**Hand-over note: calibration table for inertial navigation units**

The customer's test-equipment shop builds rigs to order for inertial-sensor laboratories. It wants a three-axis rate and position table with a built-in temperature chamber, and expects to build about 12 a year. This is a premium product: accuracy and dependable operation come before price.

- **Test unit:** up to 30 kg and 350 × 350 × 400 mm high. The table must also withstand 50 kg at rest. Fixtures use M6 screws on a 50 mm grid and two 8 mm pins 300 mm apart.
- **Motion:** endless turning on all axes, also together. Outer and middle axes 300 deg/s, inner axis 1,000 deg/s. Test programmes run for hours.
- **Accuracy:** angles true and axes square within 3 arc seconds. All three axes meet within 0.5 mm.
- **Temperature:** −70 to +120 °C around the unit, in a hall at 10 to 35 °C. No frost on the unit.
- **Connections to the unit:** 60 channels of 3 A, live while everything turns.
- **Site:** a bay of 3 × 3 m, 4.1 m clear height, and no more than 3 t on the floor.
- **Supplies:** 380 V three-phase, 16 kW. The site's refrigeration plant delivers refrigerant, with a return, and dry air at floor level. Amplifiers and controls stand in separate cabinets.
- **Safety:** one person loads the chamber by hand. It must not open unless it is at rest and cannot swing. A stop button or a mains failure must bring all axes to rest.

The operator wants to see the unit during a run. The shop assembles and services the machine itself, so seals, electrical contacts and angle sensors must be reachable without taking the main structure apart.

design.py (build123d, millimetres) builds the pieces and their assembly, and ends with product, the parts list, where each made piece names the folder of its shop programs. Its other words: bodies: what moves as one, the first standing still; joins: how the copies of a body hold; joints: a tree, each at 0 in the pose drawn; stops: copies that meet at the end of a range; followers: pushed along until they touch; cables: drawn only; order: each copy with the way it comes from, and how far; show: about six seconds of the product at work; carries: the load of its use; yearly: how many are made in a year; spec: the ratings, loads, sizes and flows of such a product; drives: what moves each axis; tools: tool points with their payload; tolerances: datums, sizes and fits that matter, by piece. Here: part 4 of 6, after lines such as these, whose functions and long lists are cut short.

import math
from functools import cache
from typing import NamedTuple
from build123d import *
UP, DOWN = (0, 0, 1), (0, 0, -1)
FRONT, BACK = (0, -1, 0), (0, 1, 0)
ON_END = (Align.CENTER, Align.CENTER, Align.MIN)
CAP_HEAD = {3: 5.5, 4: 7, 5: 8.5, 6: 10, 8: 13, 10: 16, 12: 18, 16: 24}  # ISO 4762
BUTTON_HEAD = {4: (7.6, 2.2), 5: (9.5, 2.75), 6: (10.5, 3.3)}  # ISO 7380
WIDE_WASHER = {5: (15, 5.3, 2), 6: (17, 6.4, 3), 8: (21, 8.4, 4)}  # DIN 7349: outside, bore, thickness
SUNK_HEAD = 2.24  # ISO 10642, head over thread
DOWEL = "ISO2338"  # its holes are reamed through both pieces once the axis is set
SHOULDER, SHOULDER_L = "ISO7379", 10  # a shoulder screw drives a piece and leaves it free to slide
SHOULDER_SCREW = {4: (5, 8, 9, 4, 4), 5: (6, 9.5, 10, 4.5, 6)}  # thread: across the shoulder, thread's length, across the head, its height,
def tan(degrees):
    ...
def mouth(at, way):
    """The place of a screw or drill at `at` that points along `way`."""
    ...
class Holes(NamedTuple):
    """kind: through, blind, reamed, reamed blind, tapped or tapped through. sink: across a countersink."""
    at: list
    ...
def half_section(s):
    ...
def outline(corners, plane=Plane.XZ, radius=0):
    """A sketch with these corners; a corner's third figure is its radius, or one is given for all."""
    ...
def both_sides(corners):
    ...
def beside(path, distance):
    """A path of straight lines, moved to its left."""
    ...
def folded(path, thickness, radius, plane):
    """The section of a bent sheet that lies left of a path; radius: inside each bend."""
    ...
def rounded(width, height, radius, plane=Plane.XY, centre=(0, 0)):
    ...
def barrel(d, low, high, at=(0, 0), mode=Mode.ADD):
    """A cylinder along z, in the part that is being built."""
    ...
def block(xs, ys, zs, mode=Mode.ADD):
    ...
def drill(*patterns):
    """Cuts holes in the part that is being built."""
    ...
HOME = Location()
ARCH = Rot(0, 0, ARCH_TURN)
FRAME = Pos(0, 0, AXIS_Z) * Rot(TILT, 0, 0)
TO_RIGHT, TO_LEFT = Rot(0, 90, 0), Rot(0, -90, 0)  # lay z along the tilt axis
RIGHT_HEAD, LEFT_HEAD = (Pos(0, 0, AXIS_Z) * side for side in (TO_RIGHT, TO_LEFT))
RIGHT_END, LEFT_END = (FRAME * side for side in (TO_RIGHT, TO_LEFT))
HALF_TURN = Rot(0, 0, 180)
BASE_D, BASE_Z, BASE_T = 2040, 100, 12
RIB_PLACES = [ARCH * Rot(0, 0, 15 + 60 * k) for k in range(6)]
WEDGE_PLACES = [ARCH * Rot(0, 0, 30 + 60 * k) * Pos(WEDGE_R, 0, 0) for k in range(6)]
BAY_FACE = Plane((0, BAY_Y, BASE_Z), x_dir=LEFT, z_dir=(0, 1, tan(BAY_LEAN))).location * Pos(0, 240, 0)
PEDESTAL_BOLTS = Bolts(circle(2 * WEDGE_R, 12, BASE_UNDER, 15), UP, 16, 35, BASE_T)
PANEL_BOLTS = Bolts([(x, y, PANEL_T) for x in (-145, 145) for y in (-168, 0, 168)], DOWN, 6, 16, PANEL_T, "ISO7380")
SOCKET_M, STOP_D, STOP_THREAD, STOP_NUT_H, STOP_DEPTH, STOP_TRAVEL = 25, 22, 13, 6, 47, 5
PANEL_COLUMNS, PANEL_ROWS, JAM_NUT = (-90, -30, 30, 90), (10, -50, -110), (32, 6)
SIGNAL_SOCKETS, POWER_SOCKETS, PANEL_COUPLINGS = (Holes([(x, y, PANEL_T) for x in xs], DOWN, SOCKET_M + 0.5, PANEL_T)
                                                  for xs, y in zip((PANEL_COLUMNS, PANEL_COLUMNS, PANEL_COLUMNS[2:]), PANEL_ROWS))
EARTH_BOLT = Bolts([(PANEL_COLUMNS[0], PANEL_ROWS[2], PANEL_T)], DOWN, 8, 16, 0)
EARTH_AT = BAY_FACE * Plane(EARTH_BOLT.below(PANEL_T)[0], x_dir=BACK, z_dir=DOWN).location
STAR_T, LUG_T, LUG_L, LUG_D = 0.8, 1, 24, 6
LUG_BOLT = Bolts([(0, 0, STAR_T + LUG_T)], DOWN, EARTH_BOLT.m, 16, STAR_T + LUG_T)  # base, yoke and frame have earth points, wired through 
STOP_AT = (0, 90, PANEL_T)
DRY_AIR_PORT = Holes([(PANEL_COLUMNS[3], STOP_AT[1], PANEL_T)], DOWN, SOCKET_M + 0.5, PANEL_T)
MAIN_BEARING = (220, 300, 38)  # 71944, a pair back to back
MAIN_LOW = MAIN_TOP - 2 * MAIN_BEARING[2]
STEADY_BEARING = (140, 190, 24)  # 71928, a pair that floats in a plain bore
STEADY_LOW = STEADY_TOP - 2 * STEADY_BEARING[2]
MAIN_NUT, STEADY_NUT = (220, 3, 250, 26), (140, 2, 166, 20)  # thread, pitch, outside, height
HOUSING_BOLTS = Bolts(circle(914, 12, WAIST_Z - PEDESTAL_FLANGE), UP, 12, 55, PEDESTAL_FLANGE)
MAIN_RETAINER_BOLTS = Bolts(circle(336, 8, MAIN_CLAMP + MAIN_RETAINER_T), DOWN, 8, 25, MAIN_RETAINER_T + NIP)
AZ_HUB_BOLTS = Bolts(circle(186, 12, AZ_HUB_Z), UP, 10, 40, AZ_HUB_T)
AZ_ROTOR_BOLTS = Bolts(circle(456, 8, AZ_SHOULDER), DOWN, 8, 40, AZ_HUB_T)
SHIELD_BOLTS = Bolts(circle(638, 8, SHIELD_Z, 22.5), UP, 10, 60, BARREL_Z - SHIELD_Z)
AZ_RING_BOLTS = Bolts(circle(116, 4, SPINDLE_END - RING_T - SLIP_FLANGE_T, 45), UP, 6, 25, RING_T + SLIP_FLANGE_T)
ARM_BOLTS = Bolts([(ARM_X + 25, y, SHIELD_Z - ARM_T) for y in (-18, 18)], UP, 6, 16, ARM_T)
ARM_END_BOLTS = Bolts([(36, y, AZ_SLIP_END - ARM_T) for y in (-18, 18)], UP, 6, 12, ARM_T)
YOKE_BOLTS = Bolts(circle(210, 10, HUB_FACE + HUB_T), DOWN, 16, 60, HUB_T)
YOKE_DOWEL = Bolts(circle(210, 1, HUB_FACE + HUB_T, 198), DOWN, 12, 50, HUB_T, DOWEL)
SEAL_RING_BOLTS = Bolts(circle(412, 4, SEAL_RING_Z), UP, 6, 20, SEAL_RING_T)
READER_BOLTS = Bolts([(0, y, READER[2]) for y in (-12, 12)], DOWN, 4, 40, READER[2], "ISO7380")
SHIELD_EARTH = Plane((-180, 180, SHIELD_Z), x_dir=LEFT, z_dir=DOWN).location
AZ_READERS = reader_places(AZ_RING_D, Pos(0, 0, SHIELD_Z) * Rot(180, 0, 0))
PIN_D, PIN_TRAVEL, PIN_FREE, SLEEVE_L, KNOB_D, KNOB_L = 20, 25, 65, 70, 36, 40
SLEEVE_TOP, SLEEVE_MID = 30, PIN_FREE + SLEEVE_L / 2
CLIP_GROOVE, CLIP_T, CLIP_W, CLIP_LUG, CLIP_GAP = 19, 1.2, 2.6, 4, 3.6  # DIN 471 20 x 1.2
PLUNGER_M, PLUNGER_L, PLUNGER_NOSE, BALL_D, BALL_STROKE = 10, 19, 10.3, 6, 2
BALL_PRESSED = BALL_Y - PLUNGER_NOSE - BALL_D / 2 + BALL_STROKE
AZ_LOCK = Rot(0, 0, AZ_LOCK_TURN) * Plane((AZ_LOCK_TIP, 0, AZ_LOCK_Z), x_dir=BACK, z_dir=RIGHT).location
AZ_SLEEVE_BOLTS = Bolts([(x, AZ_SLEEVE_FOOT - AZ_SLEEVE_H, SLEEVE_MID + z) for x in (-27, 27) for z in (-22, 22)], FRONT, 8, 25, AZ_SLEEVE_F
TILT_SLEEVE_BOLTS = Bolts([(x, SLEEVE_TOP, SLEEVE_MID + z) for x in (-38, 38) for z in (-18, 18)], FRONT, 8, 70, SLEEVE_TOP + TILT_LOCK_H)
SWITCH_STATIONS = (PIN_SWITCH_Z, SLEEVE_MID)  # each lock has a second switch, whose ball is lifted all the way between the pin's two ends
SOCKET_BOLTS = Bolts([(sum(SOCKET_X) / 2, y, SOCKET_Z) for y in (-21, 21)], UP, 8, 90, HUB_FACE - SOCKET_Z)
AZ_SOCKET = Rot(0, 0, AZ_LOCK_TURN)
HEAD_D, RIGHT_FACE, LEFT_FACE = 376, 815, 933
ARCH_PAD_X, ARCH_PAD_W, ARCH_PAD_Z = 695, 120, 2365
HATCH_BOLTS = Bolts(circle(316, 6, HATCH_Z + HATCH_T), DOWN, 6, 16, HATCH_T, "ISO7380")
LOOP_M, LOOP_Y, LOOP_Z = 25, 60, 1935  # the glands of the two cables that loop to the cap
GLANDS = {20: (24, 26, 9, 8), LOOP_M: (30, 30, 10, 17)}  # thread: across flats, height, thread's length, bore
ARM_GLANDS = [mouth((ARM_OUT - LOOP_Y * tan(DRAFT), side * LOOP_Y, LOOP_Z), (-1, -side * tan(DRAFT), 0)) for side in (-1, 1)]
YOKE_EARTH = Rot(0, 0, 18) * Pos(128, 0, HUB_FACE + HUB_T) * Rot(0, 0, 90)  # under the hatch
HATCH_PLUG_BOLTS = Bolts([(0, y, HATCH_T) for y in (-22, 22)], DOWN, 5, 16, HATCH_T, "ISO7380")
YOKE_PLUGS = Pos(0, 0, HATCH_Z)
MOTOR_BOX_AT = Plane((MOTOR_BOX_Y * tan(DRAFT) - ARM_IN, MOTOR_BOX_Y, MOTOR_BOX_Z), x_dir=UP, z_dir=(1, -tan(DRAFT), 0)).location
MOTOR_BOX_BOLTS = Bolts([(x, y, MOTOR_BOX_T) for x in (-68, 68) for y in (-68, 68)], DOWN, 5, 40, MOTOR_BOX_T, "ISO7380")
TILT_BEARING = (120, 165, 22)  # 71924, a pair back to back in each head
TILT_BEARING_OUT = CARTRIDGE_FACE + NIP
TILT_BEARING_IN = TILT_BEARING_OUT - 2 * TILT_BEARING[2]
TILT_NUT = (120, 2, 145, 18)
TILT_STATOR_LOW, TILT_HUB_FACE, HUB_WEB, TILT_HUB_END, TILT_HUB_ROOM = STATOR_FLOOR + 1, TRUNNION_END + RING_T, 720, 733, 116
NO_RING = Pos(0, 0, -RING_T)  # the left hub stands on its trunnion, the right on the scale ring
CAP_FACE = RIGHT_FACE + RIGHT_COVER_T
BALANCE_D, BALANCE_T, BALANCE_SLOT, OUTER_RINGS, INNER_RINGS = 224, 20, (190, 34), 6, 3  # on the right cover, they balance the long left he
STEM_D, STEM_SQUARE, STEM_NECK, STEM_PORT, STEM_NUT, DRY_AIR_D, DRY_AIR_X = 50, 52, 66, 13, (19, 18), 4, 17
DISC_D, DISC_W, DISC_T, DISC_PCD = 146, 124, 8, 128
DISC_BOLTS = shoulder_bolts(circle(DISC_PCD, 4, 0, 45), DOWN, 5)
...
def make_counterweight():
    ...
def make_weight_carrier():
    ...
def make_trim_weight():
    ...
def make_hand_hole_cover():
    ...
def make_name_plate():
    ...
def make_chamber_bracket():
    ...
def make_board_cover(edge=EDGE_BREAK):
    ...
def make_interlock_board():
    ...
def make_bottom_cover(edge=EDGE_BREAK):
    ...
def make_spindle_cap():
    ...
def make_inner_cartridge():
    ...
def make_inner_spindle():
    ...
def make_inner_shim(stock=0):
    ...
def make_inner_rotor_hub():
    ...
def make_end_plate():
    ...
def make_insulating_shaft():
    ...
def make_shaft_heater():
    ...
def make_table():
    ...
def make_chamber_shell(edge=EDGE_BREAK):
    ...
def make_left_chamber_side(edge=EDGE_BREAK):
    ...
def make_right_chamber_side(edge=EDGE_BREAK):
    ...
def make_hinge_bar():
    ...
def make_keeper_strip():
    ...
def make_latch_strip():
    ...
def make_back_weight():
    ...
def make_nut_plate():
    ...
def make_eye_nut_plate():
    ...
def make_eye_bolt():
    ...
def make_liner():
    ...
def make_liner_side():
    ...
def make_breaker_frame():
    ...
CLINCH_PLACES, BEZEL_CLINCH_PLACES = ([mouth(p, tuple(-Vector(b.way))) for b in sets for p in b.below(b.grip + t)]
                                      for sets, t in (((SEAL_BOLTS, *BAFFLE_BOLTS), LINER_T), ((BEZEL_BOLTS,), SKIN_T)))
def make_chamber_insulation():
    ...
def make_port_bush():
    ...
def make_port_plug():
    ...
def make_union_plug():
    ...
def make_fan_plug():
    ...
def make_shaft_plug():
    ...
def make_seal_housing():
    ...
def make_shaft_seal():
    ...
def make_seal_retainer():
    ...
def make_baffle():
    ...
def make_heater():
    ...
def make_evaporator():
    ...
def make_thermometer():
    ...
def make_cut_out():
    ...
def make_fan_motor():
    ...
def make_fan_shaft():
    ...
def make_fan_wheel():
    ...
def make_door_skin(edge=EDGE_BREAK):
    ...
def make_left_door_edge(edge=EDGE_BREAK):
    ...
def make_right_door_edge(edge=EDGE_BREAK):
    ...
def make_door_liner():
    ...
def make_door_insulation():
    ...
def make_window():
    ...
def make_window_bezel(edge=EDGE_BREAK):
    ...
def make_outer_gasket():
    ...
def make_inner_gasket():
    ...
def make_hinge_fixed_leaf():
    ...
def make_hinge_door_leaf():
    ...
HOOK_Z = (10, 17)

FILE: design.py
def make_latch_base():
    with BuildPart() as base:
        extrude(rounded(50, 54, 8, centre=(-10, 0)), LATCH_T)
        barrel(22, 0, HOOK_Z[0])
        barrel(10, 0, HOOK_Z[1] + 0.1)
        barrel(18, HOOK_Z[1] + 0.1, HOOK_Z[1] + 3)
        with Locations(Rot(0, 0, LATCH_SWING)):
            barrel(6, 0, HOOK_Z[1], (10, HOOK_D / 2 + 3))  # stop pin
        block((0, CATCH_AT[0]), (CATCH_AT[1], 0), (0, LATCH_T))
        barrel(CATCH_D + 6, 0, HOOK_Z[0] - 1, CATCH_AT)
        barrel(CATCH_D + 2.1, CATCH_Z[0] - CATCH_TRAVEL, CATCH_Z[0] + 1, CATCH_AT, Mode.SUBTRACT)
        barrel(CATCH_D + 0.1, CATCH_Z[0], HOOK_Z[0], CATCH_AT, Mode.SUBTRACT)
        drill(LATCH_BOLTS.clear(depth=LATCH_T))
    return base.part


def make_latch_lever():
    catch, shank = LATCH_REACH + KEEPER_D / 2, KEEPER_D / 2 + 0.3  # the hook's straight face draws the door in
    with BuildPart() as lever:
        with BuildSketch(Plane.XY.offset(HOOK_Z[0])):
            Polygon((0, shank), (catch, shank), (catch, -22), (catch + 1, -28), (catch + 7, -28), (catch + 12, 4), (catch + 4, HOOK_D / 2), (0, HOOK_D / 2), align=None)
            with Locations((0, -48)):
                SlotOverall(104, 20, rotation=90)
            Circle(HOOK_D / 2)
            Circle(5.05, mode=Mode.SUBTRACT)
        extrude(amount=HOOK_Z[1] - HOOK_Z[0])
    return lever.part


def make_latch_catch():
    with BuildPart() as button:
        barrel(CATCH_D, *CATCH_Z, CATCH_AT)
        barrel(CATCH_D + 2, CATCH_Z[0], CATCH_Z[0] + 1, CATCH_AT)
    return button.part


def make_latch_keeper():
    with BuildPart() as keeper:
        extrude(rounded(30, 68, 8, centre=(LATCH_REACH + 2, 0)), LATCH_T)
        barrel(KEEPER_D, 0, HOOK_Z[1] + 2, (LATCH_REACH, 0))
        drill(KEEPER_BOLTS.clear(depth=LATCH_T))
    return keeper.part


def make_door_switch():
    width, length, height = SWITCH_SIZE
    with BuildPart() as body:
        extrude(rounded(width, length, 4), LATCH_T)
        extrude(rounded(width, length - 38, 4), height)
        block((-width / 2, 11), (-TONGUE_T / 2 - 1, TONGUE_T / 2 + 1), (LOCK_BOLT_Z - 10, LOCK_BOLT_Z + 10), Mode.SUBTRACT)
        drill(SWITCH_BOLTS.clear(depth=LATCH_T), Holes([(0, LOCK_BOLT[1], LOCK_BOLT_Z)], FRONT, LOCK_BOLT_D + 0.1, LOCK_BOLT[1] - LOCK_BOLT[0] + LOCK_TRAVEL))
    return body.part


def make_door_switch_bolt():
    with BuildPart() as bolt:
        with Locations((0, sum(LOCK_BOLT) / 2, LOCK_BOLT_Z)):
            Cylinder(LOCK_BOLT_D / 2, LOCK_BOLT[1] - LOCK_BOLT[0], rotation=(90, 0, 0))
    return bolt.part


def make_door_switch_tongue():
    tip, low, high = TONGUE_OFF + 9, LOCK_BOLT_Z - 8, LOCK_BOLT_Z + 8
    with BuildPart() as tongue:
        extrude(rounded(26, 64, 4), LATCH_T)
        extrude(outline([(-12, 0), (12, 0), (12, low), (tip, low, 4), (tip, high, 4), (-12, high, 4)]), TONGUE_T / 2, both=True)
        drill(TONGUE_BOLTS.clear(depth=LATCH_T), Holes([(TONGUE_OFF, TONGUE_T / 2, LOCK_BOLT_Z)], FRONT, LOCK_BOLT_D + 1, TONGUE_T))
    return tongue.part


# ================================================================ arches
class Member(NamedTuple):
    tube: tuple
    path: list
    k: int
    holes: list = ()


POST, BRACE, SHIN = Member(TUBE, LEG_PATH, 0, strap_holes(TUBE, LEG_STRAPS[0])), Member(TUBE, LEG_PATH, 1), Member(TUBE, LEG_PATH, 2)
UPRIGHT, RAFTER, BEAM = (Member(TUBE, ROOF_PATH, k) for k in range(3))
LEFT_BRACE, LEFT_SHIN = (m._replace(holes=strap_holes(TUBE, LEG_STRAPS[m.k])) for m in (BRACE, SHIN))
LEFT_UPRIGHT, LEFT_RAFTER = (m._replace(holes=strap_holes(TUBE, ROOF_STRAPS[m.k])) for m in (UPRIGHT, RAFTER))
LEFT_BEAM = BEAM._replace(holes=[h.moved(member_place(ROOF_PATH, 2).inverse()) for h in (POST_BOLTS.clear(POST_T), LAMP_BOLTS.clear(LAMP_BRACKET[1]), LAMP_PORT)])
HOOP_LEG, HOOP_RAFTER, HOOP_BEAM = (Member(HOOP_TUBE, HOOP_PATH, k) for k in range(3))
LEFT_HOOP_RAFTER = HOOP_RAFTER._replace(holes=strap_holes(HOOP_TUBE, HOOP_STRAPS[1]))


def box_tube(member):
    (w, h, wall), (length, start, end) = member.tube, member_cut(member.path, member.k)
    with BuildPart() as tube:
        with BuildSketch(Plane.YZ.offset(-w)):
            RectangleRounded(w, h, 2 * wall)
            RectangleRounded(w - 2 * wall, h - 2 * wall, wall, mode=Mode.SUBTRACT)
        extrude(amount=length + 2 * w)
        extrude(outline([(-w * tan(start), -w), (length - w * tan(end), -w), (length + w * tan(end), w), (w * tan(start), w)], Plane.XY), h, both=True, mode=Mode.INTERSECT)
        drill(*member.holes)
    return tube.part


def make_leg_post():
    return box_tube(POST)


def make_left_leg_diagonal():
    return box_tube(LEFT_BRACE)


def make_right_leg_diagonal():
    return box_tube(BRACE)


def make_left_leg_upright():
    return box_tube(LEFT_SHIN)


def make_right_leg_upright():
    return box_tube(SHIN)


def make_left_arch_upright():
    return box_tube(LEFT_UPRIGHT)


def make_right_arch_upright():
    return box_tube(UPRIGHT)


def make_left_arch_rafter():
    return box_tube(LEFT_RAFTER)


def make_right_arch_rafter():
    return box_tube(RAFTER)


def make_left_arch_beam():
    return box_tube(LEFT_BEAM)


def make_right_arch_beam():
    return box_tube(BEAM)


def make_turning_arch_leg():
    return box_tube(HOOP_LEG)


def make_left_turning_rafter():
    return box_tube(LEFT_HOOP_RAFTER)


def make_right_turning_rafter():
    return box_tube(HOOP_RAFTER)


def make_turning_arch_beam():
    return box_tube(HOOP_BEAM)


def arch_flange(way, holes):
    with BuildPart() as flange:
        extrude(rounded(FLANGE_X[1] - FLANGE_X[0] + 6, FLANGE_W, 8, centre=(sum(FLANGE_X) / 2 - 3, 0)), way * FLANGE_T)
        Cylinder(WAY_D / 2, 2 * FLANGE_T, mode=Mode.SUBTRACT)
        drill(holes)
    return flange.part


def make_upper_flange():
    return arch_flange(1, FLANGE_BOLTS.clear())


def make_lower_flange():
    return arch_flange(-1, FLANGE_BOLTS.tapped(FLANGE_T))


def make_leg_foot():
    with BuildPart() as foot:
        extrude(rounded(FOOT_X[1] - FOOT_X[0], FOOT_W, 10, Plane.XY.offset(BASE_Z), (sum(FOOT_X) / 2, 0)), FOOT_T)
        barrel(WAY_D, BASE_Z, BASE_Z + FOOT_T, (-POST_X, 0), Mode.SUBTRACT)
        drill(FOOT_BOLTS.clear())
    return foot.part


def make_leg_gusset():
    low, high = BASE_Z + FOOT_T, BRACE_Z - BRACE_T
    with BuildPart() as gusset:
        extrude(outline([(BRACE_X, low), (-cone_radius(low) - BRACE_GAP - 3, low), (-cone_radius(high) - BRACE_GAP, high), (BRACE_X, high)]), BRACE_T / 2, both=True)
    return gusset.part


def make_gusset_cap():
    with BuildPart() as cap:
        block((BRACE_X, -cone_radius(BRACE_Z - BRACE_T) - BRACE_GAP), (-BRACE_Y, BRACE_Y), (BRACE_Z - BRACE_T, BRACE_Z))
    return cap.part


def make_crown_boss():
    with BuildPart() as boss:
        revolve(outline(half_section(CROWN)), Axis.Z)
        block((-CROWN_FLAT, CROWN_FLAT), (-CROWN_D, CROWN_D), (CROWN.start, CROWN_TOP), Mode.INTERSECT)
        drill(SWIVEL_BOLTS.tapped())
    return boss.part


def bent_line(path, d, bore, radius):
    with BuildPart() as line:
        with BuildLine(Plane.XZ) as route:
            FilletPolyline(*path, radius=radius)
        with BuildSketch(Plane((path[0][0], 0, path[0][1]), z_dir=UP)):
            Circle(d / 2)
            Circle(bore / 2, mode=Mode.SUBTRACT)
        sweep(path=route.line)
    return line.part


def make_lagged_line():
    return bent_line(LINE_PATH, LINE_D, LINE_D - 2 * LINE_WALL, LINE_R)


def make_line_lagging():
    return bent_line(LINE_PATH, LINE_D - 2 * LINE_WALL, LAGGING_BORE, LINE_R)


def make_turning_line():
    return bent_line(DROP_PATH, DROP_D, DROP_D - 2 * LINE_WALL, DROP_R)


def make_turning_lagging():
    return bent_line(DROP_PATH, DROP_D - 2 * LINE_WALL, LAGGING_BORE, DROP_R)


def make_line_band():
    return flat_ring(LINE_D + 2 * TAPE_T, LINE_D, 0, BAND_W)


def make_line_cuff():
    with BuildPart() as cuff:
        with BuildSketch(Plane.XZ):
            with Locations((DROP_R, 0)):
                Circle(DROP_D / 2 + 2 * TAPE_T)
                Circle(DROP_D / 2, mode=Mode.SUBTRACT)
        revolve(axis=Axis.Z, revolution_arc=ROOF_SLOPE)
    return cuff.part


def strap(tube, off, d):
    y, z = tube[0] / 2 - STRAP_LAP, tube[1] / 2 + STRAP_T
    top = off + d / 2 + STRAP_T
    with BuildPart() as band:
        extrude(folded([(y, -z), (top, -z), (top, z), (y, z)], STRAP_T, d / 2, Plane.YZ), STRAP_W / 2, both=True)
        drill(*(b.clear() for b in strap_bolts(tube)))
    return band.part


def make_line_strap():
    return strap(TUBE, LINE_OFF, LINE_D)


def make_turning_strap():
    return strap(HOOP_TUBE, DROP_OFF, DROP_D)


def saddle(tube, off, d, centres):
    with BuildPart() as seat:
        with BuildSketch(Plane.YZ):
            with Locations((tube[0] / 2, 0)):
                Rectangle(off - tube[0] / 2 - d / 3, tube[1] - 4 * tube[2], align=(Align.MIN, Align.CENTER))
            with Locations(*[(off, z) for z in centres]):
                Circle(d / 2, mode=Mode.SUBTRACT)
        extrude(amount=SADDLE_T / 2, both=True)
    return seat.part


def make_line_saddle():
    return saddle(TUBE, LINE_OFF, LINE_D, (-LINE_Y, LINE_Y))


def make_turning_saddle():
    return saddle(HOOP_TUBE, DROP_OFF, DROP_D, (0,))


def make_line_post():
    top = LINE_Z + LINE_D / 2 + 16
    with BuildPart() as post:
        extrude(folded([(POST_FACE, top), (POST_FACE, ROOF_Z), (POST_FACE + POST_FOOT, ROOF_Z)], POST_T, 7, Plane.XZ), POST_W / 2, both=True)
        fillet(post.edges().filter_by(Axis.X).group_by(Axis.Z)[-1], 45)
        with BuildSketch(Plane.YZ.offset(POST_FACE)):
            with Locations((0, LINE_Z)):
                SlotCenterToCenter(2 * LINE_Y, LINE_D + 0.6)
        extrude(amount=POST_T, mode=Mode.SUBTRACT)
        drill(POST_BOLTS.clear(depth=POST_T))
    return post.part


def make_foam_sleeve():
    return flat_ring(LINE_D + 2, LAGGING_BORE, 0, HEADER_X - LINE_END)


@cache
def cable_gland(m):
    across, top, thread, bore = GLANDS[m]
    with BuildPart() as gland:
        barrel(across - 2, 5, top)
        fillet(gland.edges().group_by(Axis.Z)[-1], 4)
        for z, height in ((0, 6), (10, top / 3)):
            with BuildSketch(Plane.XY.offset(z)):
                RegularPolygon(across / 2, 6, major_radius=False)
            extrude(amount=height)
        barrel(m, -thread, 0)
        barrel(bore, -thread, top, mode=Mode.SUBTRACT)
    return gland.part


def make_lamp_bracket():
    width, t = LAMP_BRACKET
    with BuildPart() as bracket:
        extrude(folded([(LAMP_Y, LAMP_Z + 30), (LAMP_Y, ROOF_Z), (-15, ROOF_Z)], t, t + 1, Plane.YZ.offset(LAMP_X)), width / 2, both=True)
        fillet(bracket.edges().filter_by(Axis.Y).group_by(Axis.Z)[-1], 25)
        drill(LAMP_BOLTS.clear(depth=t), LAMP_HOLE)
    return bracket.part


def make_signal_tower():
    with BuildPart() as lamp:
        barrel(LAMP_D, 0, LAMP_L)
        fillet(lamp.edges().group_by(Axis.Z)[-1], 6)
        barrel(LAMP_M, -LAMP_STUD, 0)
        for k in (1, 2, 3):  # three lenses over the base
            add(flat_ring(LAMP_D + 1, LAMP_D - 3, k * LAMP_L / 4 - 8, 2), mode=Mode.SUBTRACT)
        barrel(18, LAMP_L - 2, LAMP_L, mode=Mode.SUBTRACT)  # buzzer
    return lamp.part


def make_crown_shim():
    return flat_ring(CROWN_D - 8, CROWN_BORE, CROWN_TOP, CROWN_SHIM_T, SWIVEL_BOLTS.clear(SWIVEL_GRIP - CROWN_SHIM_T))

def make_crown_union_housing():
    seat = CROWN_TOP + CROWN_SHIM_T
    flange = seat + SWIVEL_FLANGE_T
    with BuildPart() as union:
        extrude(rounded(-HEADER_X, 180, 30, Plane.XZ, (HEADER_X / 2, LINE_Z - 20)), 56, both=True)  # lagged header
        extrude(rounded(2 * LINE_Y + LINE_D + 6, LINE_D + 10, LINE_D / 2, Plane.YZ.offset(HEADER_X), (0, LINE_Z)), 50)
        barrel(SWIVEL_D, MANIFOLD_TOP + 2, seat)
        barrel(CROWN_D - 8, seat, flange)
        barrel(160, flange, flange + 45)
        barrel(86, flange, SWIVEL_TOP)
        block((70, 135), (-32, 32), (flange, flange + 90))  # terminal box of the seal heater
        barrel(26, LINE_Z, SWIVEL_TOP - 35, (HEADER_X + 30, 0))  # service valve
        with Locations(Pos(0, 0, flange + 115) * Rot(90, 0, 0)):
            barrel(30, 0, 55)  # leak port
        with Locations((0, 0, flange + 45)), PolarLocations(64, 4, 60):  # tie screws
            Cylinder(7, 10, align=ON_END)
        barrel(STEM_NECK + 0.1, MANIFOLD_TOP, LINE_Z, mode=Mode.SUBTRACT)
        stem_bearing(STEM_NECK, LINE_Z - 0.1, Mode.SUBTRACT)
        barrel(DISC_D + 10, MANIFOLD_TOP, MANIFOLD_TOP + 2.5 * DISC_T, mode=Mode.SUBTRACT)
        drill(SWIVEL_BOLTS.roomy(13, SWIVEL_FLANGE_T))
    return union.part


def make_crown_union_stem():
    return union_stem(CROWN_STEM_END, MANIFOLD_TOP, LINE_Z - 0.1)


def make_manifold():
    with BuildPart() as manifold:
        extrude(rounded(MANIFOLD_W, MANIFOLD_W, MANIFOLD_R, Plane.XY.offset(MANIFOLD_Z)), MANIFOLD_TOP - MANIFOLD_Z)
        drill(MANIFOLD_WINDOW, MANIFOLD_ROOF, *MANIFOLD_HOLES, *MANIFOLD_WAYS)
    return manifold.part


def make_manifold_cover():
    with BuildPart() as cover:
        extrude(rounded(*MANIFOLD_COVER, 6), MANIFOLD_COVER_T)
        drill(MANIFOLD_COVER_BOLTS.clear())
    return cover.part


def make_manifold_seat():
    half, (w, h, _) = MANIFOLD_W / 2, HOOP_TUBE
    knee, top = MANIFOLD_Z - 5 * SEAT_T, HOOP_Z + w / 2
    with BuildPart() as seat:
        extrude(folded([(half, SEAT_LOW), (half, MANIFOLD_Z), (-half, MANIFOLD_Z), (-half, SEAT_LOW)], SEAT_T, SEAT_T + 1, Plane.XZ), half, both=True)
        extrude(outline([(0, top), *both_sides([(h / 2 + 0.2, top), (h / 2 + 0.2, SEAT_LOW), (h / 2 + 6, SEAT_LOW), (half, knee), (half, MANIFOLD_Z)])], Plane.YZ), half,
                both=True, mode=Mode.INTERSECT)
        drill(MANIFOLD_BOLTS.roomy(10))
    return seat.part


def make_turning_arch_foot():
    with BuildPart() as foot:
        extrude(rounded(ARCH_PAD_W, ARCH_PAD_W, 6, Plane.XY.offset(ARCH_PAD_Z), (-ARCH_PAD_X, 0)), HOOP_FOOT_T)
        drill(HOOP_FOOT_BOLTS.clear(), Holes([(-ARCH_PAD_X, 0, ARCH_PAD_Z)], UP, 12, HOOP_FOOT_T))  # vents the tube
    return foot.part


# ================================================================ standard fasteners
@cache
def screw(head, m, length):
    if head == DOWEL:
        with BuildPart() as dowel:
            barrel(m, 0, length)
            chamfer(dowel.edges().filter_by(GeomType.CIRCLE), 0.1 * m)
        return dowel.part
    with BuildPart() as part:
        if head == "ISO4762":
            top, r = m, CAP_HEAD[m] / 2
            crown = [(r, 0), (r, 0.9 * m), (r - 0.1 * m, m)]
        elif head == "ISO7380":
            r, top = BUTTON_HEAD[m][0] / 2, BUTTON_HEAD[m][1]
            crown = [(r, 0), (r, 0.15 * top), (0.88 * r, 0.5 * top), (0.66 * r, 0.82 * top), (0.42 * r, top)]
        elif head == SHOULDER:
            shoulder, _, across, top, _ = SHOULDER_SCREW[m]
            crown = [(shoulder / 2, -SHOULDER_L), (shoulder / 2, 0), (across / 2, 0), (across / 2, 0.9 * top), (across / 2 - 0.1 * top, top)]
        elif head == "ISO4026":
            top, crown = 0, []
        else:
            top, r = 0, SUNK_HEAD * m / 2
            crown = [(r, 0)]
        neck = (m / 2, m / 2 - r if head == "ISO10642" else -SHOULDER_L * (head == SHOULDER))
        revolve(outline([(0, -length), (m / 2 - 0.5, -length), (m / 2, 0.5 - length), neck, *crown, (0, top)]), Axis.Z)
        with BuildSketch(Plane.XY.offset(top)):
            RegularPolygon((0.4 if head == "ISO4762" else 0.27) * m, 6, major_radius=False)
        extrude(amount=-0.45 * m, mode=Mode.SUBTRACT)
    return part.part


def wide_washer(bolts):
    d, bore, thickness = WIDE_WASHER[bolts.m]
    return flat_ring(d, bore, -thickness, thickness)


def make_clinch_nut():
    with BuildPart() as nut:
        barrel(CLINCH_D, 0, CLINCH_H)
        barrel(CLINCH_HOLE, -0.9, 0)
        barrel(5, -0.9, CLINCH_H, mode=Mode.SUBTRACT)
    return nut.part


def make_standoff():
    return flat_ring(STANDOFF_D, BOARD_BOLTS.m, 0, STANDOFF_L)


# ================================================================ where the copies stand
def stack(place, low, size):
    """The two bearings of a pair."""
    return [place * Pos(0, 0, low + k * size[2]) for k in range(2)]


def mouths(holes, place=HOME):
    return [place * mouth(p, holes.way) for p in holes.at]


def behind_wall(holes, place, height):
    """Where the nuts stand that hold fittings in these holes."""
    return [at * Pos(0, 0, -holes.depth - height) for at in mouths(holes, place)]


def within(place, places):
    return [place * at for at in places]


OVER = Rot(180, 0, 0)
ENDS = [LEFT_END, RIGHT_END]
TILT_LOCK_PLACES = within(FRAME, TILT_LOCKS)
LOCKS = [AZ_LOCK, *TILT_LOCK_PLACES]
PLUNGERS = [at * mouth((0, PLUNGER_NOSE, SLEEVE_MID), BACK) for at in LOCKS]
PIN_SWITCHES = [at * mouth((0, -PLUNGER_NOSE, z), FRONT) for z in SWITCH_STATIONS for at in LOCKS]
FIXED_STRAP_PLACES = within(ARCH, strap_places(LEG_PATH, LEG_STRAPS) + strap_places(ROOF_PATH, ROOF_STRAPS))
TURNING_STRAP_PLACE = strap_places(HOOP_PATH, HOOP_STRAPS)[0]
READER_PLACES = [*AZ_READERS, *within(RIGHT_HEAD, TILT_READERS)]
TILT_HUB_PLACES = [LEFT_END * NO_RING, RIGHT_END]
DISC_PLACES = [TILT_HUB_PLACES[0] * Pos(0, 0, TILT_HUB_END), CROWN_DISC]
DISC_WASHER_PLACES = [at * Pos(x, y, DISC_T) for at in DISC_PLACES for x, y, _ in DISC_BOLTS.at]
BALANCE_PLACES = [RIGHT_HEAD * Pos(0, 0, z) for z in (*(RIGHT_FACE - (k + 1) * BALANCE_T for k in range(INNER_RINGS)), *(CAP_FACE + k * BALANCE_T for k in range(OUTER_RINGS)))]
BAFFLE_WASHER_PLACES = [FRAME * mouth(p, bolts.way) for bolts in BAFFLE_BOLTS for p in bolts.below(BAFFLE_T)]
LINE_PLACES = [ARCH * Pos(0, y, 0) for y in (-LINE_Y, LINE_Y)]
BAND_PLACES = [at * member_place(LINE_PATH, 3) * Pos(math.dist(*LINE_PATH[3:5]) - BAND_BACK - BAND_W, 0, 0) * TO_RIGHT for at in LINE_PLACES]
CUFF_PLACES = [Plane((x, 0, z), x_dir=(u - x, 0, w - z), z_dir=FRONT).location * Rot(0, 0, -ROOF_SLOPE / 2) for (x, z), (u, w) in zip(beside(DROP_PATH, -DROP_R)[1:3], DROP_PATH[1:3])]
HINGES, LATCHES = within(FRAME, HINGE_PLACES), within(FRAME, LATCH_PLACES)
COUNTERWEIGHT_PLACES = [FRAME * Pos(0, 0, TOWER_FLOOR + k * COUNTERWEIGHT_T) for k in range(COUNTERWEIGHTS)]
STANDOFF_PLACES = [FRAME * BOARD_FOOT * Pos(*p, 0) for p in BOARD_HOLES]
EARTH_POINTS = [EARTH_AT, FRAME * BAFFLE_EARTH, SHIELD_EARTH, YOKE_EARTH, FRAME * FRAME_EARTH]  # the first two are studs
NUT_PLATE_PLACES = [*within(FRAME, BRACKET_PLACES), *(ARCH * Pos(x, y, ROOF_Z - TUBE[2] + SKIN_T) * Rot(0, 0, a) * Pos(0, -BRACKET_FOOT_Y, 0)
                                                      for (x, y, _), a in ((POST_BOLTS.at[1], 90), (LAMP_BOLTS.at[1], 0)))]
PLUG_PLACES = [FRAME * at * Pos(0, 0, PLUG_DEPTH) for at in PORT_PLACES]
SHAFT_GROMMET_PLACES = [at for port in SHAFT_PORTS for at in mouths(port, FRAME)]
SLEEVE_PLACES = [ARCH * Pos(LINE_END, y, LINE_Z) * TO_RIGHT for y in (-LINE_Y, LINE_Y)]

SCREWS = {  # screws and dowels; name: the sets, where they stand, and the body that carries them
    "Pedestal screw": ([PEDESTAL_BOLTS], [HOME], "base"),
    "Panel screw": ([PANEL_BOLTS], [BAY_FACE], "base"),
    "Earth screw": ([EARTH_BOLT], [BAY_FACE], "base"),
    "Shield earth screw": ([LUG_BOLT], EARTH_POINTS[2:3], "base"),
    "Yoke earth screw": ([LUG_BOLT], EARTH_POINTS[3:4], "yoke"),
    "Frame earth screw": ([LUG_BOLT], EARTH_POINTS[4:], "frame"),
    "Baffle earth screw": ([BAFFLE_EARTH_BOLT], EARTH_POINTS[1:2], "frame"),
    "Housing screw": ([HOUSING_BOLTS], [HOME], "base"),
    "Azimuth retainer screw": ([MAIN_RETAINER_BOLTS], [HOME], "base"),
    "End shield screw": ([SHIELD_BOLTS], [HOME], "base"),
    "Azimuth read head screw": ([READER_BOLTS], READER_PLACES[:2], "base"),
    "Torque arm screw": ([ARM_BOLTS], [HOME], "base"),
    "Slip ring stator screw": ([ARM_END_BOLTS], [HOME], "base"),
    "Azimuth lock screw": ([AZ_SLEEVE_BOLTS], [AZ_LOCK], "base"),
    "Leg foot screw": ([FOOT_BOLTS], LEGS, "base"),
    "Arch flange screw": ([FLANGE_BOLTS], FLANGE_PLACES, "base"),
    "Line strap screw": (strap_bolts(TUBE), FIXED_STRAP_PLACES, "base"),
    "Line post screw": ([POST_BOLTS], [ARCH], "base"),
    "Lamp bracket screw": ([LAMP_BOLTS], [ARCH], "base"),
    "Crown union screw": ([SWIVEL_BOLTS], [ARCH], "base"),
    "Azimuth rotor screw": ([AZ_ROTOR_BOLTS], [HOME], "yoke"),
    "Azimuth hub screw": ([AZ_HUB_BOLTS], [HOME], "yoke"),
    "Azimuth encoder screw": ([AZ_RING_BOLTS], [HOME], "yoke"),
    "Labyrinth screw": ([SEAL_RING_BOLTS], [HOME], "yoke"),
    "Socket block screw": ([SOCKET_BOLTS], [AZ_SOCKET], "yoke"),
    "Yoke screw": ([YOKE_BOLTS], [HOME], "yoke"),
    "Yoke dowel": ([YOKE_DOWEL], [HOME], "yoke"),
    "Hatch screw": ([HATCH_BOLTS], [HOME], "yoke"),
    "Yoke plug block screw": ([HATCH_PLUG_BOLTS], [YOKE_PLUGS], "yoke"),
    "Motor plug box screw": ([MOTOR_BOX_BOLTS], [MOTOR_BOX_AT], "yoke"),
    "Tilt cartridge screw": ([CARTRIDGE_BOLTS], HEADS, "yoke"),
    "Tilt cartridge dowel": ([CARTRIDGE_DOWELS], HEADS, "yoke"),
    "Tilt retainer screw": ([TILT_RETAINER_BOLTS], [RIGHT_HEAD], "yoke"),
    "Tilt read head screw": ([READER_BOLTS], READER_PLACES[2:], "yoke"),
    "Tilt stator screw": ([STATOR_BOLTS], [LEFT_HEAD], "yoke"),
    "Head cover screw": ([COVER_BOLTS], [LEFT_HEAD], "yoke"),
    "Stator set screw": (STATOR_SET_SCREWS, [LEFT_HEAD], "yoke"),
    "Right stator screw": ([RIGHT_STATOR_BOLTS], [RIGHT_HEAD], "yoke"),
    "Right cover screw": ([RIGHT_COVER_BOLTS], [RIGHT_HEAD], "yoke"),
    "Inner balance screw": ([INNER_RING_BOLTS], [RIGHT_HEAD], "yoke"),
    "Outer balance screw": ([OUTER_RING_BOLTS], [RIGHT_HEAD], "yoke"),
    "Tilt union screw": ([UNION_BOLTS], [LEFT_HEAD], "yoke"),
    "Cap rim screw": ([CAP_BOLTS], [RIGHT_HEAD], "yoke"),
    "Cap end screw": ([CAP_END_BOLTS], [RIGHT_HEAD], "yoke"),
    "Turning arch screw": ([HOOP_FOOT_BOLTS], [HOME, HALF_TURN], "yoke"),
    "Manifold screw": ([MANIFOLD_BOLTS], [HOME], "yoke"),
    "Manifold cover screw": ([MANIFOLD_COVER_BOLTS], MANIFOLD_FACES, "yoke"),
    "Crown disc screw": ([DISC_BOLTS], DISC_PLACES[1:], "yoke"),
    "Turning strap screw": (strap_bolts(HOOP_TUBE), [TURNING_STRAP_PLACE], "yoke"),
    "Trunnion screw": ([TRUNNION_BOLTS], ENDS, "frame"),
    "Trunnion dowel": ([TRUNNION_DOWEL], ENDS, "frame"),
    "Tilt hub screw": ([TILT_HUB_BOLTS], TILT_HUB_PLACES, "frame"),
    "Tilt rotor screw": ([TILT_ROTOR_BOLTS], TILT_HUB_PLACES, "frame"),
    "Tilt disc screw": ([DISC_BOLTS], DISC_PLACES[:1], "frame"),
    "Tilt slip ring screw": ([TILT_SLIP_BOLTS], [RIGHT_END], "frame"),
    "Tilt lock screw": ([TILT_SLEEVE_BOLTS], TILT_LOCK_PLACES, "frame"),
    "Hand hole screw": ([HAND_COVER_BOLTS], within(FRAME, HAND_COVERS), "frame"),
    "Frame plug block screw": ([FRAME_PLUG_BOLTS], [FRAME * FRAME_PLUGS], "frame"),
    "Lid screw": ([LID_BOLTS], [FRAME], "frame"),
    "Counterweight screw": ([COUNTERWEIGHT_BOLTS], [FRAME], "frame"),
    "Balance weight screw": ([WEIGHT_BOLTS], within(FRAME, WEIGHT_PLACES), "frame"),
    "Trim weight screw": ([TRIM_BOLTS], within(FRAME, WEIGHT_PLACES), "frame"),
    "Bracket leg screw": ([BRACKET_LEG_BOLTS], within(FRAME, BRACKET_PLACES), "frame"),
    "Bracket foot screw": ([BRACKET_FOOT_BOLTS], within(FRAME, BRACKET_PLACES), "frame"),
    "Board cover screw": ([BOX_BOLTS], [FRAME], "frame"),
    "Board screw": ([BOARD_BOLTS], [FRAME * BOARD_AT], "frame"),
    "Inner cartridge screw": ([INNER_CARTRIDGE_BOLTS], [FRAME], "frame"),
    "Inner cartridge dowel": ([INNER_DOWELS], [FRAME], "frame"),
    "Outer ring screw": ([BEARING_OUTER_BOLTS], [FRAME], "frame"),
    "Inner read head screw": ([INNER_READER_BOLTS], within(FRAME, INNER_READERS), "frame"),
    "End plate screw": ([END_PLATE_BOLTS], [FRAME], "frame"),
    "Slip ring stem screw": ([STEM_BOLTS], [FRAME], "frame"),
    "Spindle cap screw": ([VENT_BOLTS], [FRAME], "frame"),
    "Seal housing screw": ([SEAL_BOLTS], [FRAME], "frame"),
    "Baffle screw": (BAFFLE_BOLTS, [FRAME], "frame"),
    "Plenum screw": ([HEATER_BOLTS, COIL_BOLTS], [FRAME], "frame"),
    "Fan motor screw": ([FAN_BOLTS], [FRAME], "frame"),
    "Hinge screw": (HINGE_BOLTS[:1], HINGES, "frame"),
    "Keeper screw": ([KEEPER_BOLTS], LATCHES, "frame"),
    "Door switch screw": ([SWITCH_BOLTS], [FRAME * SWITCH_AT], "frame"),
    "Inner hub screw": ([INNER_HUB_BOLTS], [FRAME], "table"),
    "Inner ring screw": ([BEARING_INNER_BOLTS], [FRAME], "table"),
    "Insulating shaft screw": ([SHAFT_BOLTS], [FRAME], "table"),
    "Table screw": ([TABLE_BOLTS], [FRAME], "table"),
    "Shaft dowel": ([SHAFT_DOWEL], [FRAME], "table"),
    "Table dowel": ([TABLE_DOWEL], [FRAME], "table"),
    "Fan wheel screw": ([WHEEL_BOLT], [FRAME], "fan"),
    "Door leaf screw": (HINGE_BOLTS[1:], HINGES, "door"),
    "Latch screw": ([LATCH_BOLTS], LATCHES, "door"),
    "Door tongue screw": ([TONGUE_BOLTS], [FRAME * TONGUE_AT], "door"),
    "Bezel screw": ([BEZEL_BOLTS], [FRAME], "door"),
}


def screw_places(name):
    sets, places, _ = SCREWS[name]
    return [at * Pos(0, 0, -bolts.length * (bolts.head == DOWEL)) for place in places for bolts in sets for at in mouths(bolts, place)]


def screws(name):
    bolts = SCREWS[name][0][0]
    return copies(screw(bolts.head, bolts.m, bolts.length), screw_places(name))


def copies(piece, places):
    return [at * piece for at in places]


if __name__ == "__main__":
    assembly = Compound(children=[
        HOME * make_base_plate(),  # Base plate-1
        HOME * make_base_rim(),  # Base rim-1
        *copies(make_rim_plug(), [at for port in RIM_PORTS for at in mouths(port)]),  # Rim plug
        HOME * make_base_ring(),  # Base ring-1
        *copies(make_base_rib(), RIB_PLACES),  # Base rib
        *copies(make_levelling_pad(), WEDGE_PLACES),  # Levelling pad
        *copies(make_levelling_wedge(), WEDGE_PLACES),  # Levelling wedge
        *copies(grommet(WAY_D, BASE_T), mouths(HOSE_WAYS)),  # Hose grommet
        HOME * make_pedestal(),  # Pedestal-1
        BAY_FACE * make_connector_panel(),  # Connector panel-1
        *copies(make_socket(), mouths(SIGNAL_SOCKETS, BAY_FACE)),  # Signal socket
        *copies(make_socket(), mouths(POWER_SOCKETS, BAY_FACE)),  # Power socket
        *copies(make_coupling(), mouths(PANEL_COUPLINGS, BAY_FACE)),  # Refrigerant coupling
        mouths(DRY_AIR_PORT, BAY_FACE)[0] * make_coupling(),  # Dry air coupling-1

        *copies(hex_nut(SOCKET_M, *JAM_NUT), [at for port in PANEL_PORTS for at in behind_wall(port, BAY_FACE, JAM_NUT[1])]),  # Panel nut
        *copies(make_earth_washer(), EARTH_POINTS),  # Earth lock washer
        *copies(make_earth_lug(), [at * Pos(0, 0, STAR_T) for at in EARTH_POINTS]),  # Earth lug
        *copies(hex_nut(EARTH_BOLT.m, 13, 6.8), [at * Pos(0, 0, STAR_T + LUG_T) for at in EARTH_POINTS[:2]]),  # Earth nut
        BAY_FACE * Pos(*STOP_AT) * make_stop_body(),  # Stop button body-1
        BAY_FACE * Pos(*STOP_AT) * make_stop_head(),  # Stop button head-1
        BAY_FACE * Pos(*STOP_AT) * make_stop_nut(),  # Stop button nut-1
        BAY_FACE * Pos(*STOP_AT) * make_stop_contacts(),  # Stop button contacts-1

        HOME * make_azimuth_housing(),  # Azimuth housing-1
        *copies(bearing_ring(MAIN_BEARING, True), stack(HOME, MAIN_LOW, MAIN_BEARING)),  # Main bearing outer ring
        *copies(bearing_ring(MAIN_BEARING, False), stack(HOME, MAIN_LOW, MAIN_BEARING)),  # Main bearing inner ring
        HOME * make_azimuth_spacer(),  # Azimuth spacer-1
        HOME * make_azimuth_retainer(),  # Azimuth retainer-1
        HOME * make_azimuth_spindle(),  # Azimuth spindle-1
        Pos(0, 0, MAIN_LOW) * OVER * lock_nut(MAIN_NUT),  # Main lock nut-1
        HOME * make_azimuth_rotor_hub(),  # Azimuth rotor hub-1
        HOME * make_azimuth_rotor(),  # Azimuth rotor-1
        HOME * make_azimuth_stator(),  # Azimuth stator-1
        HOME * make_end_shield(),  # End shield-1
        *copies(bearing_ring(STEADY_BEARING, True), stack(HOME, STEADY_LOW, STEADY_BEARING)),  # Steady bearing outer ring
        *copies(bearing_ring(STEADY_BEARING, False), stack(HOME, STEADY_LOW, STEADY_BEARING)),  # Steady bearing inner ring
        Pos(0, 0, STEADY_LOW) * OVER * lock_nut(STEADY_NUT),  # Steady lock nut-1
        HOME * make_azimuth_encoder_ring(),  # Azimuth encoder ring-1
        *copies(make_read_head(), READER_PLACES),  # Encoder read head
        HOME * make_azimuth_slip_rotor(),  # Azimuth slip ring rotor-1
        HOME * make_azimuth_slip_stator(),  # Azimuth slip ring stator-1
        HOME * make_torque_arm(),  # Torque arm-1

        AZ_LOCK * make_azimuth_lock_sleeve(),  # Azimuth lock sleeve-1
        *copies(make_tilt_lock_sleeve(), TILT_LOCK_PLACES),  # Tilt lock sleeve
        *copies(make_lock_shim(), TILT_LOCK_PLACES),  # Lock shim
        *copies(make_stow_pin(), LOCKS),  # Stow pin
        *copies(make_pin_clip(), [at * Pos(0, 0, PIN_FREE - CLIP_T) for at in LOCKS]),  # Pin clip
        *copies(make_ball_plunger(), PLUNGERS),  # Ball plunger
        *copies(make_plunger_ball(), [at * Pos(0, 0, -BALL_PRESSED) for at in PLUNGERS]),  # Plunger ball
        *copies(make_pin_switch(), PIN_SWITCHES),  # Pin switch
        *copies(make_plunger_ball(), [at * Pos(0, 0, -BALL_PRESSED) for at in PIN_SWITCHES]),  # Pin switch ball
        AZ_SOCKET * make_socket_block(),  # Socket block-1
        *copies(make_socket_bush(), BUSH_PLACES),  # Socket bush

        HOME * make_yoke(),  # Yoke-1
        HOME * make_labyrinth_ring(),  # Labyrinth ring-1
        HOME * make_yoke_hatch(),  # Yoke hatch-1
        *copies(make_plug_block(), [YOKE_PLUGS, FRAME * FRAME_PLUGS]),  # Plug block
        MOTOR_BOX_AT * make_motor_plug_box(),  # Motor plug box-1
        *copies(cable_gland(LOOP_M), [*ARM_GLANDS, *mouths(CAP_PORTS, RIGHT_HEAD)]),  # Loop gland
        *copies(make_tilt_cartridge(), HEADS),  # Tilt cartridge
        *copies(bearing_ring(TILT_BEARING, True), [at for head in HEADS for at in stack(head, TILT_BEARING_IN, TILT_BEARING)]),  # Tilt bearing outer ring
        *copies(bearing_ring(TILT_BEARING, False), [at for end in ENDS for at in stack(end, TILT_BEARING_IN, TILT_BEARING)]),  # Tilt bearing inner ring
        RIGHT_HEAD * make_tilt_spacer(),  # Tilt spacer-1
        RIGHT_HEAD * make_tilt_retainer(),  # Tilt retainer-1
        *copies(make_trunnion(), ENDS),  # Trunnion
        *copies(make_trunnion_shim(), ENDS),  # Trunnion shim
        *copies(lock_nut(TILT_NUT), [end * Pos(0, 0, TILT_BEARING_OUT) for end in ENDS]),  # Tilt lock nut
        *copies(make_tilt_rotor_hub(), TILT_HUB_PLACES),  # Tilt rotor hub
        LEFT_END * make_tilt_rotor(),  # Tilt rotor-1
        LEFT_HEAD * make_tilt_stator(),  # Tilt stator-1
        LEFT_HEAD * make_head_cover(),  # Head cover-1
        RIGHT_END * make_right_tilt_rotor(),  # Right tilt rotor-1
        RIGHT_HEAD * make_right_tilt_stator(),  # Right tilt stator-1
        RIGHT_HEAD * make_right_head_cover(),  # Right head cover-1
        *copies(make_balance_ring(), BALANCE_PLACES),  # Balance ring
        LEFT_HEAD * make_tilt_union_housing(),  # Tilt union housing-1
        LEFT_END * make_tilt_union_stem(),  # Tilt union stem-1
        *copies(make_union_drive_disc(), DISC_PLACES),  # Union drive disc
        *copies(make_drive_disc_washer(), DISC_WASHER_PLACES),  # Drive disc washer
        RIGHT_END * make_tilt_encoder_ring(),  # Tilt encoder ring-1
        RIGHT_END * make_tilt_slip_rotor(),  # Tilt slip ring rotor-1
        RIGHT_HEAD * make_tilt_slip_stator(),  # Tilt slip ring stator-1
        RIGHT_HEAD * make_slip_ring_cap(),  # Slip ring cap-1
        *copies(hex_nut(LOOP_M, *JAM_NUT), behind_wall(CAP_PORTS, RIGHT_HEAD, JAM_NUT[1])),  # Gland nut

        FRAME * make_middle_frame(),  # Middle frame-1
        FRAME * make_fan_housing_lid(),  # Fan housing lid-1
        *copies(make_counterweight(), COUNTERWEIGHT_PLACES),  # Counterweight
        *copies(make_weight_carrier(), within(FRAME, WEIGHT_PLACES)),  # Weight carrier
        *copies(make_trim_weight(), within(FRAME, WEIGHT_PLACES)),  # Trim weight
        *copies(make_hand_hole_cover(), within(FRAME, HAND_COVERS)),  # Hand hole cover
        FRAME * NAME_PLATE_AT * make_name_plate(),  # Name plate-1
        *copies(make_chamber_bracket(), within(FRAME, BRACKET_PLACES)),  # Chamber bracket
        FRAME * make_board_cover(),  # Board cover-1
        *copies(make_standoff(), STANDOFF_PLACES),  # Board standoff
        FRAME * BOARD_AT * make_interlock_board(),  # Interlock board-1
        FRAME * make_bottom_cover(),  # Bottom cover-1
        FRAME * make_spindle_cap(),  # Spindle cap-1

        FRAME * make_inner_cartridge(),  # Inner cartridge-1
        FRAME * make_inner_shim(),  # Inner shim-1
        FRAME * table_bearing_ring(True),  # Table bearing outer ring-1
        FRAME * table_bearing_ring(False),  # Table bearing inner ring-1
        FRAME * make_inner_spindle(),  # Inner spindle-1
        FRAME * make_inner_rotor_hub(),  # Inner rotor hub-1
        FRAME * make_inner_rotor(),  # Inner rotor-1
        FRAME * make_inner_stator(),  # Inner stator-1
        FRAME * make_inner_encoder_ring(),  # Inner encoder ring-1
        *copies(make_inner_read_head(), within(FRAME, INNER_READERS)),  # Inner read head
        FRAME * make_inner_slip_case(),  # Inner slip ring case-1
        FRAME * make_inner_slip_stem(),  # Inner slip ring stem-1
        FRAME * make_end_plate(),  # End plate-1
        FRAME * make_insulating_shaft(),  # Insulating shaft-1
        FRAME * Pos(0, 0, SHAFT_FLOOR - PLUG_T) * make_shaft_plug(),  # Shaft plug-1
        *copies(grommet(SHAFT_PORTS[0].d, SHAFT_PORTS[0].depth), SHAFT_GROMMET_PLACES),  # Shaft grommet
        FRAME * make_shaft_heater(),  # Shaft heater-1
        FRAME * make_table(),  # Table-1
        *copies(make_socket(), mouths(TABLE_SOCKETS, FRAME)),  # Table socket

        FRAME * make_chamber_shell(),  # Chamber shell-1
        FRAME * make_left_chamber_side(),  # Left chamber side-1
        FRAME * make_right_chamber_side(),  # Right chamber side-1
        *copies(make_hinge_bar(), within(FRAME, HINGE_BAR_PLACES)),  # Hinge bar
        FRAME * make_keeper_strip(),  # Keeper strip-1
        FRAME * make_back_weight(),  # Back weight-1
        *copies(make_nut_plate(), NUT_PLATE_PLACES),  # Nut plate
        *copies(make_eye_nut_plate(), within(FRAME, EYE_PLACES)),  # Eye nut plate
        *copies(make_eye_bolt(), within(FRAME, EYE_PLACES)),  # Eye bolt
        FRAME * make_liner(),  # Liner-1
        *copies(make_liner_side(), within(FRAME, LINER_SIDE_PLACES)),  # Liner side
        *copies(make_clinch_nut(), within(FRAME, CLINCH_PLACES + BEZEL_CLINCH_PLACES)),  # Clinch nut
        *copies(make_breaker_frame(), within(FRAME, BREAKER_PLACES)),  # Breaker frame
        FRAME * make_chamber_insulation(),  # Chamber insulation-1
        *copies(make_port_bush(), within(FRAME, PORT_PLACES)),  # Port bush
        PLUG_PLACES[0] * make_union_plug(),  # Union plug-1
        PLUG_PLACES[1] * make_port_plug(),  # Port plug-1
        PLUG_PLACES[2] * make_fan_plug(),  # Fan plug-1
        FRAME * make_seal_housing(),  # Seal housing-1
        FRAME * make_shaft_seal(),  # Shaft seal-1
        FRAME * make_seal_retainer(),  # Seal retainer-1
        FRAME * make_baffle(),  # Baffle-1
        *copies(wide_washer(BAFFLE_BOLTS[0]), BAFFLE_WASHER_PLACES),  # Baffle washer
        *copies(grommet(BAFFLE_PORTS.d, BAFFLE_T), mouths(BAFFLE_PORTS, FRAME)),  # Baffle grommet
        FRAME * make_heater(),  # Heater-1
        FRAME * make_evaporator(),  # Evaporator-1
        mouths(PROBE_HOLE, FRAME)[0] * make_thermometer(),  # Thermometer-1
        mouths(CUT_OUT_HOLE, FRAME)[0] * make_cut_out(),  # Thermal cut-out-1
        *copies(hex_nut(SENSOR_M, *SENSOR_NUT), [behind_wall(hole, FRAME, SENSOR_NUT[1])[0] for hole in (PROBE_HOLE, CUT_OUT_HOLE)]),  # Sensor nut
        FRAME * make_fan_motor(),  # Fan motor-1
        FRAME * make_fan_shaft(),  # Fan motor shaft-1
        FRAME * make_fan_wheel(),  # Fan wheel-1
        *copies(grommet(LOOP_PORTS[0].d, SIDE_T), [at for port in LOOP_PORTS for at in mouths(port, FRAME)]),  # Loop grommet
        mouths(FLOOR_PORT, FRAME)[0] * grommet(FLOOR_PORT.d, SKIN_T),  # Floor grommet-1

        FRAME * make_door_skin(),  # Door skin-1
        FRAME * make_left_door_edge(),  # Left door edge-1
        FRAME * make_right_door_edge(),  # Right door edge-1
        FRAME * make_latch_strip(),  # Latch strip-1
        FRAME * make_door_liner(),  # Door liner-1
        FRAME * make_door_insulation(),  # Door insulation-1
        FRAME * make_window(),  # Window-1
        FRAME * make_window_bezel(),  # Window bezel-1
        FRAME * make_outer_gasket(),  # Outer gasket-1
        FRAME * make_inner_gasket(),  # Inner gasket-1
        *copies(make_hinge_fixed_leaf(), HINGES),  # Hinge fixed leaf
        *copies(make_hinge_door_leaf(), HINGES),  # Hinge door leaf
        *copies(make_latch_base(), LATCHES),  # Latch base
        *copies(make_latch_lever(), LATCHES),  # Latch lever
        *copies(make_latch_catch(), LATCHES),  # Latch catch
        *copies(make_latch_keeper(), LATCHES),  # Latch keeper
        FRAME * SWITCH_AT * make_door_switch(),  # Door switch-1
        FRAME * SWITCH_AT * make_door_switch_bolt(),  # Door switch bolt-1
        FRAME * TONGUE_AT * make_door_switch_tongue(),  # Door switch tongue-1

        *copies(make_leg_foot(), LEGS),  # Leg foot
        *copies(make_leg_gusset(), GUSSET_PLACES),  # Leg gusset
        *copies(make_gusset_cap(), LEGS),  # Gusset cap
        *copies(make_leg_post(), [leg * member_place(LEG_PATH, 0) for leg in LEGS]),  # Leg post
        LEGS[0] * member_place(LEG_PATH, 1) * make_left_leg_diagonal(),  # Left leg diagonal-1
        LEGS[1] * member_place(LEG_PATH, 1) * make_right_leg_diagonal(),  # Right leg diagonal-1
        LEGS[0] * member_place(LEG_PATH, 2) * make_left_leg_upright(),  # Left leg upright-1
        LEGS[1] * member_place(LEG_PATH, 2) * make_right_leg_upright(),  # Right leg upright-1
        *copies(make_lower_flange(), FLANGE_PLACES),  # Lower flange
        *copies(make_upper_flange(), FLANGE_PLACES),  # Upper flange
        LEGS[0] * member_place(ROOF_PATH, 0) * make_left_arch_upright(),  # Left arch upright-1
        LEGS[1] * member_place(ROOF_PATH, 0) * make_right_arch_upright(),  # Right arch upright-1
        LEGS[0] * member_place(ROOF_PATH, 1) * make_left_arch_rafter(),  # Left arch rafter-1
        LEGS[1] * member_place(ROOF_PATH, 1) * make_right_arch_rafter(),  # Right arch rafter-1
        LEGS[0] * member_place(ROOF_PATH, 2) * make_left_arch_beam(),  # Left arch beam-1
        LEGS[1] * member_place(ROOF_PATH, 2) * make_right_arch_beam(),  # Right arch beam-1
        ARCH * make_crown_boss(),  # Crown boss-1
        ARCH * make_crown_union_housing(),  # Crown union housing-1
        HOME * make_crown_union_stem(),  # Crown union stem-1
        ARCH * make_crown_shim(),  # Crown shim-1
        *copies(wide_washer(SWIVEL_BOLTS), screw_places("Crown union screw")),  # Crown union washer
        *copies(make_lagged_line(), LINE_PLACES),  # Lagged line
        *copies(make_line_lagging(), LINE_PLACES),  # Line lagging
        *copies(make_line_band(), BAND_PLACES),  # Line band
        *copies(make_line_saddle(), FIXED_STRAP_PLACES),  # Line saddle
        *copies(make_line_strap(), FIXED_STRAP_PLACES),  # Line strap
        ARCH * make_line_post(),  # Line post-1
        *copies(make_foam_sleeve(), SLEEVE_PLACES),  # Foam sleeve
        ARCH * make_lamp_bracket(),  # Lamp bracket-1
        mouths(LAMP_HOLE, ARCH)[0] * make_signal_tower(),  # Signal tower-1
        behind_wall(LAMP_HOLE, ARCH, LAMP_NUT_H)[0] * hex_nut(LAMP_M, 26, LAMP_NUT_H),  # Signal tower nut-1
        *copies(cable_gland(LAMP_M), mouths(LAMP_PORT, ARCH) + mouths(COVER_PORT, LEFT_HEAD)),  # Cable gland

        *copies(make_turning_arch_foot(), (HOME, HALF_TURN)),  # Turning arch foot
        *copies(make_turning_arch_leg(), [side * member_place(HOOP_PATH, 0) for side in (HOME, HALF_TURN)]),  # Turning arch leg
        member_place(HOOP_PATH, 1) * make_left_turning_rafter(),  # Left turning rafter-1
        HALF_TURN * member_place(HOOP_PATH, 1) * make_right_turning_rafter(),  # Right turning rafter-1
        member_place(HOOP_PATH, 2) * make_turning_arch_beam(),  # Turning arch beam-1
        HOME * make_manifold_seat(),  # Manifold seat-1
        HOME * make_manifold(),  # Manifold-1
        *copies(make_manifold_cover(), MANIFOLD_FACES),  # Manifold cover
        *copies(wide_washer(MANIFOLD_BOLTS), screw_places("Manifold screw")),  # Manifold washer
        HOME * make_turning_line(),  # Turning line-1
        HOME * make_turning_lagging(),  # Turning lagging-1
        *copies(make_line_cuff(), CUFF_PLACES),  # Line cuff
        TURNING_STRAP_PLACE * make_turning_saddle(),  # Turning saddle-1
        TURNING_STRAP_PLACE * make_turning_strap(),  # Turning strap-1

        *screws("Pedestal screw"),  # Pedestal screw
        *screws("Panel screw"),  # Panel screw
        *screws("Earth screw"),  # Earth screw
        *screws("Shield earth screw"),  # Shield earth screw
        *screws("Yoke earth screw"),  # Yoke earth screw
        *screws("Frame earth screw"),  # Frame earth screw
        *screws("Baffle earth screw"),  # Baffle earth screw
        *screws("Housing screw"),  # Housing screw
        *screws("Azimuth retainer screw"),  # Azimuth retainer screw
        *screws("End shield screw"),  # End shield screw
        *screws("Azimuth read head screw"),  # Azimuth read head screw
        *screws("Torque arm screw"),  # Torque arm screw
        *screws("Slip ring stator screw"),  # Slip ring stator screw
        *screws("Azimuth lock screw"),  # Azimuth lock screw
        *screws("Leg foot screw"),  # Leg foot screw
        *screws("Arch flange screw"),  # Arch flange screw
        *screws("Line strap screw"),  # Line strap screw
        *screws("Line post screw"),  # Line post screw
        *screws("Lamp bracket screw"),  # Lamp bracket screw
        *screws("Crown union screw"),  # Crown union screw
        *screws("Azimuth rotor screw"),  # Azimuth rotor screw
        *screws("Azimuth hub screw"),  # Azimuth hub screw
        *screws("Azimuth encoder screw"),  # Azimuth encoder screw
        *screws("Labyrinth screw"),  # Labyrinth screw
        *screws("Socket block screw"),  # Socket block screw
        *screws("Yoke screw"),  # Yoke screw
        *screws("Yoke dowel"),  # Yoke dowel
        *screws("Hatch screw"),  # Hatch screw
        *screws("Yoke plug block screw"),  # Yoke plug block screw
        *screws("Motor plug box screw"),  # Motor plug box screw
        *screws("Tilt cartridge screw"),  # Tilt cartridge screw
        *screws("Tilt cartridge dowel"),  # Tilt cartridge dowel
        *screws("Tilt retainer screw"),  # Tilt retainer screw
        *screws("Tilt read head screw"),  # Tilt read head screw
        *screws("Tilt stator screw"),  # Tilt stator screw
        *screws("Head cover screw"),  # Head cover screw
        *screws("Stator set screw"),  # Stator set screw
        *screws("Right stator screw"),  # Right stator screw
        *screws("Right cover screw"),  # Right cover screw
        *screws("Inner balance screw"),  # Inner balance screw
        *screws("Outer balance screw"),  # Outer balance screw
        *screws("Tilt union screw"),  # Tilt union screw
        *screws("Cap rim screw"),  # Cap rim screw
        *screws("Cap end screw"),  # Cap end screw
        *screws("Turning arch screw"),  # Turning arch screw
        *screws("Manifold screw"),  # Manifold screw
        *screws("Manifold cover screw"),  # Manifold cover screw
        *screws("Crown disc screw"),  # Crown disc screw
        *screws("Turning strap screw"),  # Turning strap screw
        *screws("Trunnion screw"),  # Trunnion screw
        *screws("Trunnion dowel"),  # Trunnion dowel
        *screws("Tilt hub screw"),  # Tilt hub screw
        *screws("Tilt rotor screw"),  # Tilt rotor screw
        *screws("Tilt disc screw"),  # Tilt disc screw
        *screws("Tilt slip ring screw"),  # Tilt slip ring screw
        *screws("Tilt lock screw"),  # Tilt lock screw
        *screws("Hand hole screw"),  # Hand hole screw
        *screws("Frame plug block screw"),  # Frame plug block screw
        *screws("Lid screw"),  # Lid screw
        *screws("Counterweight screw"),  # Counterweight screw
        *screws("Balance weight screw"),  # Balance weight screw
        *screws("Trim weight screw"),  # Trim weight screw
        *screws("Bracket leg screw"),  # Bracket leg screw
        *screws("Bracket foot screw"),  # Bracket foot screw
        *screws("Board cover screw"),  # Board cover screw
        *screws("Board screw"),  # Board screw
        *screws("Inner cartridge screw"),  # Inner cartridge screw
        *screws("Inner cartridge dowel"),  # Inner cartridge dowel
        *screws("Outer ring screw"),  # Outer ring screw
        *screws("Inner read head screw"),  # Inner read head screw
        *screws("End plate screw"),  # End plate screw
        *screws("Slip ring stem screw"),  # Slip ring stem screw
        *screws("Spindle cap screw"),  # Spindle cap screw
        *screws("Seal housing screw"),  # Seal housing screw
        *screws("Baffle screw"),  # Baffle screw
        *screws("Plenum screw"),  # Plenum screw
        *screws("Fan motor screw"),  # Fan motor screw
        *screws("Hinge screw"),  # Hinge screw
        *screws("Keeper screw"),  # Keeper screw
        *screws("Door switch screw"),  # Door switch screw
        *screws("Inner hub screw"),  # Inner hub screw
        *screws("Inner ring screw"),  # Inner ring screw
        *screws("Insulating shaft screw"),  # Insulating shaft screw
        *screws("Table screw"),  # Table screw
        *screws("Shaft dowel"),  # Shaft dowel
        *screws("Table dowel"),  # Table dowel
        *screws("Fan wheel screw"),  # Fan wheel screw
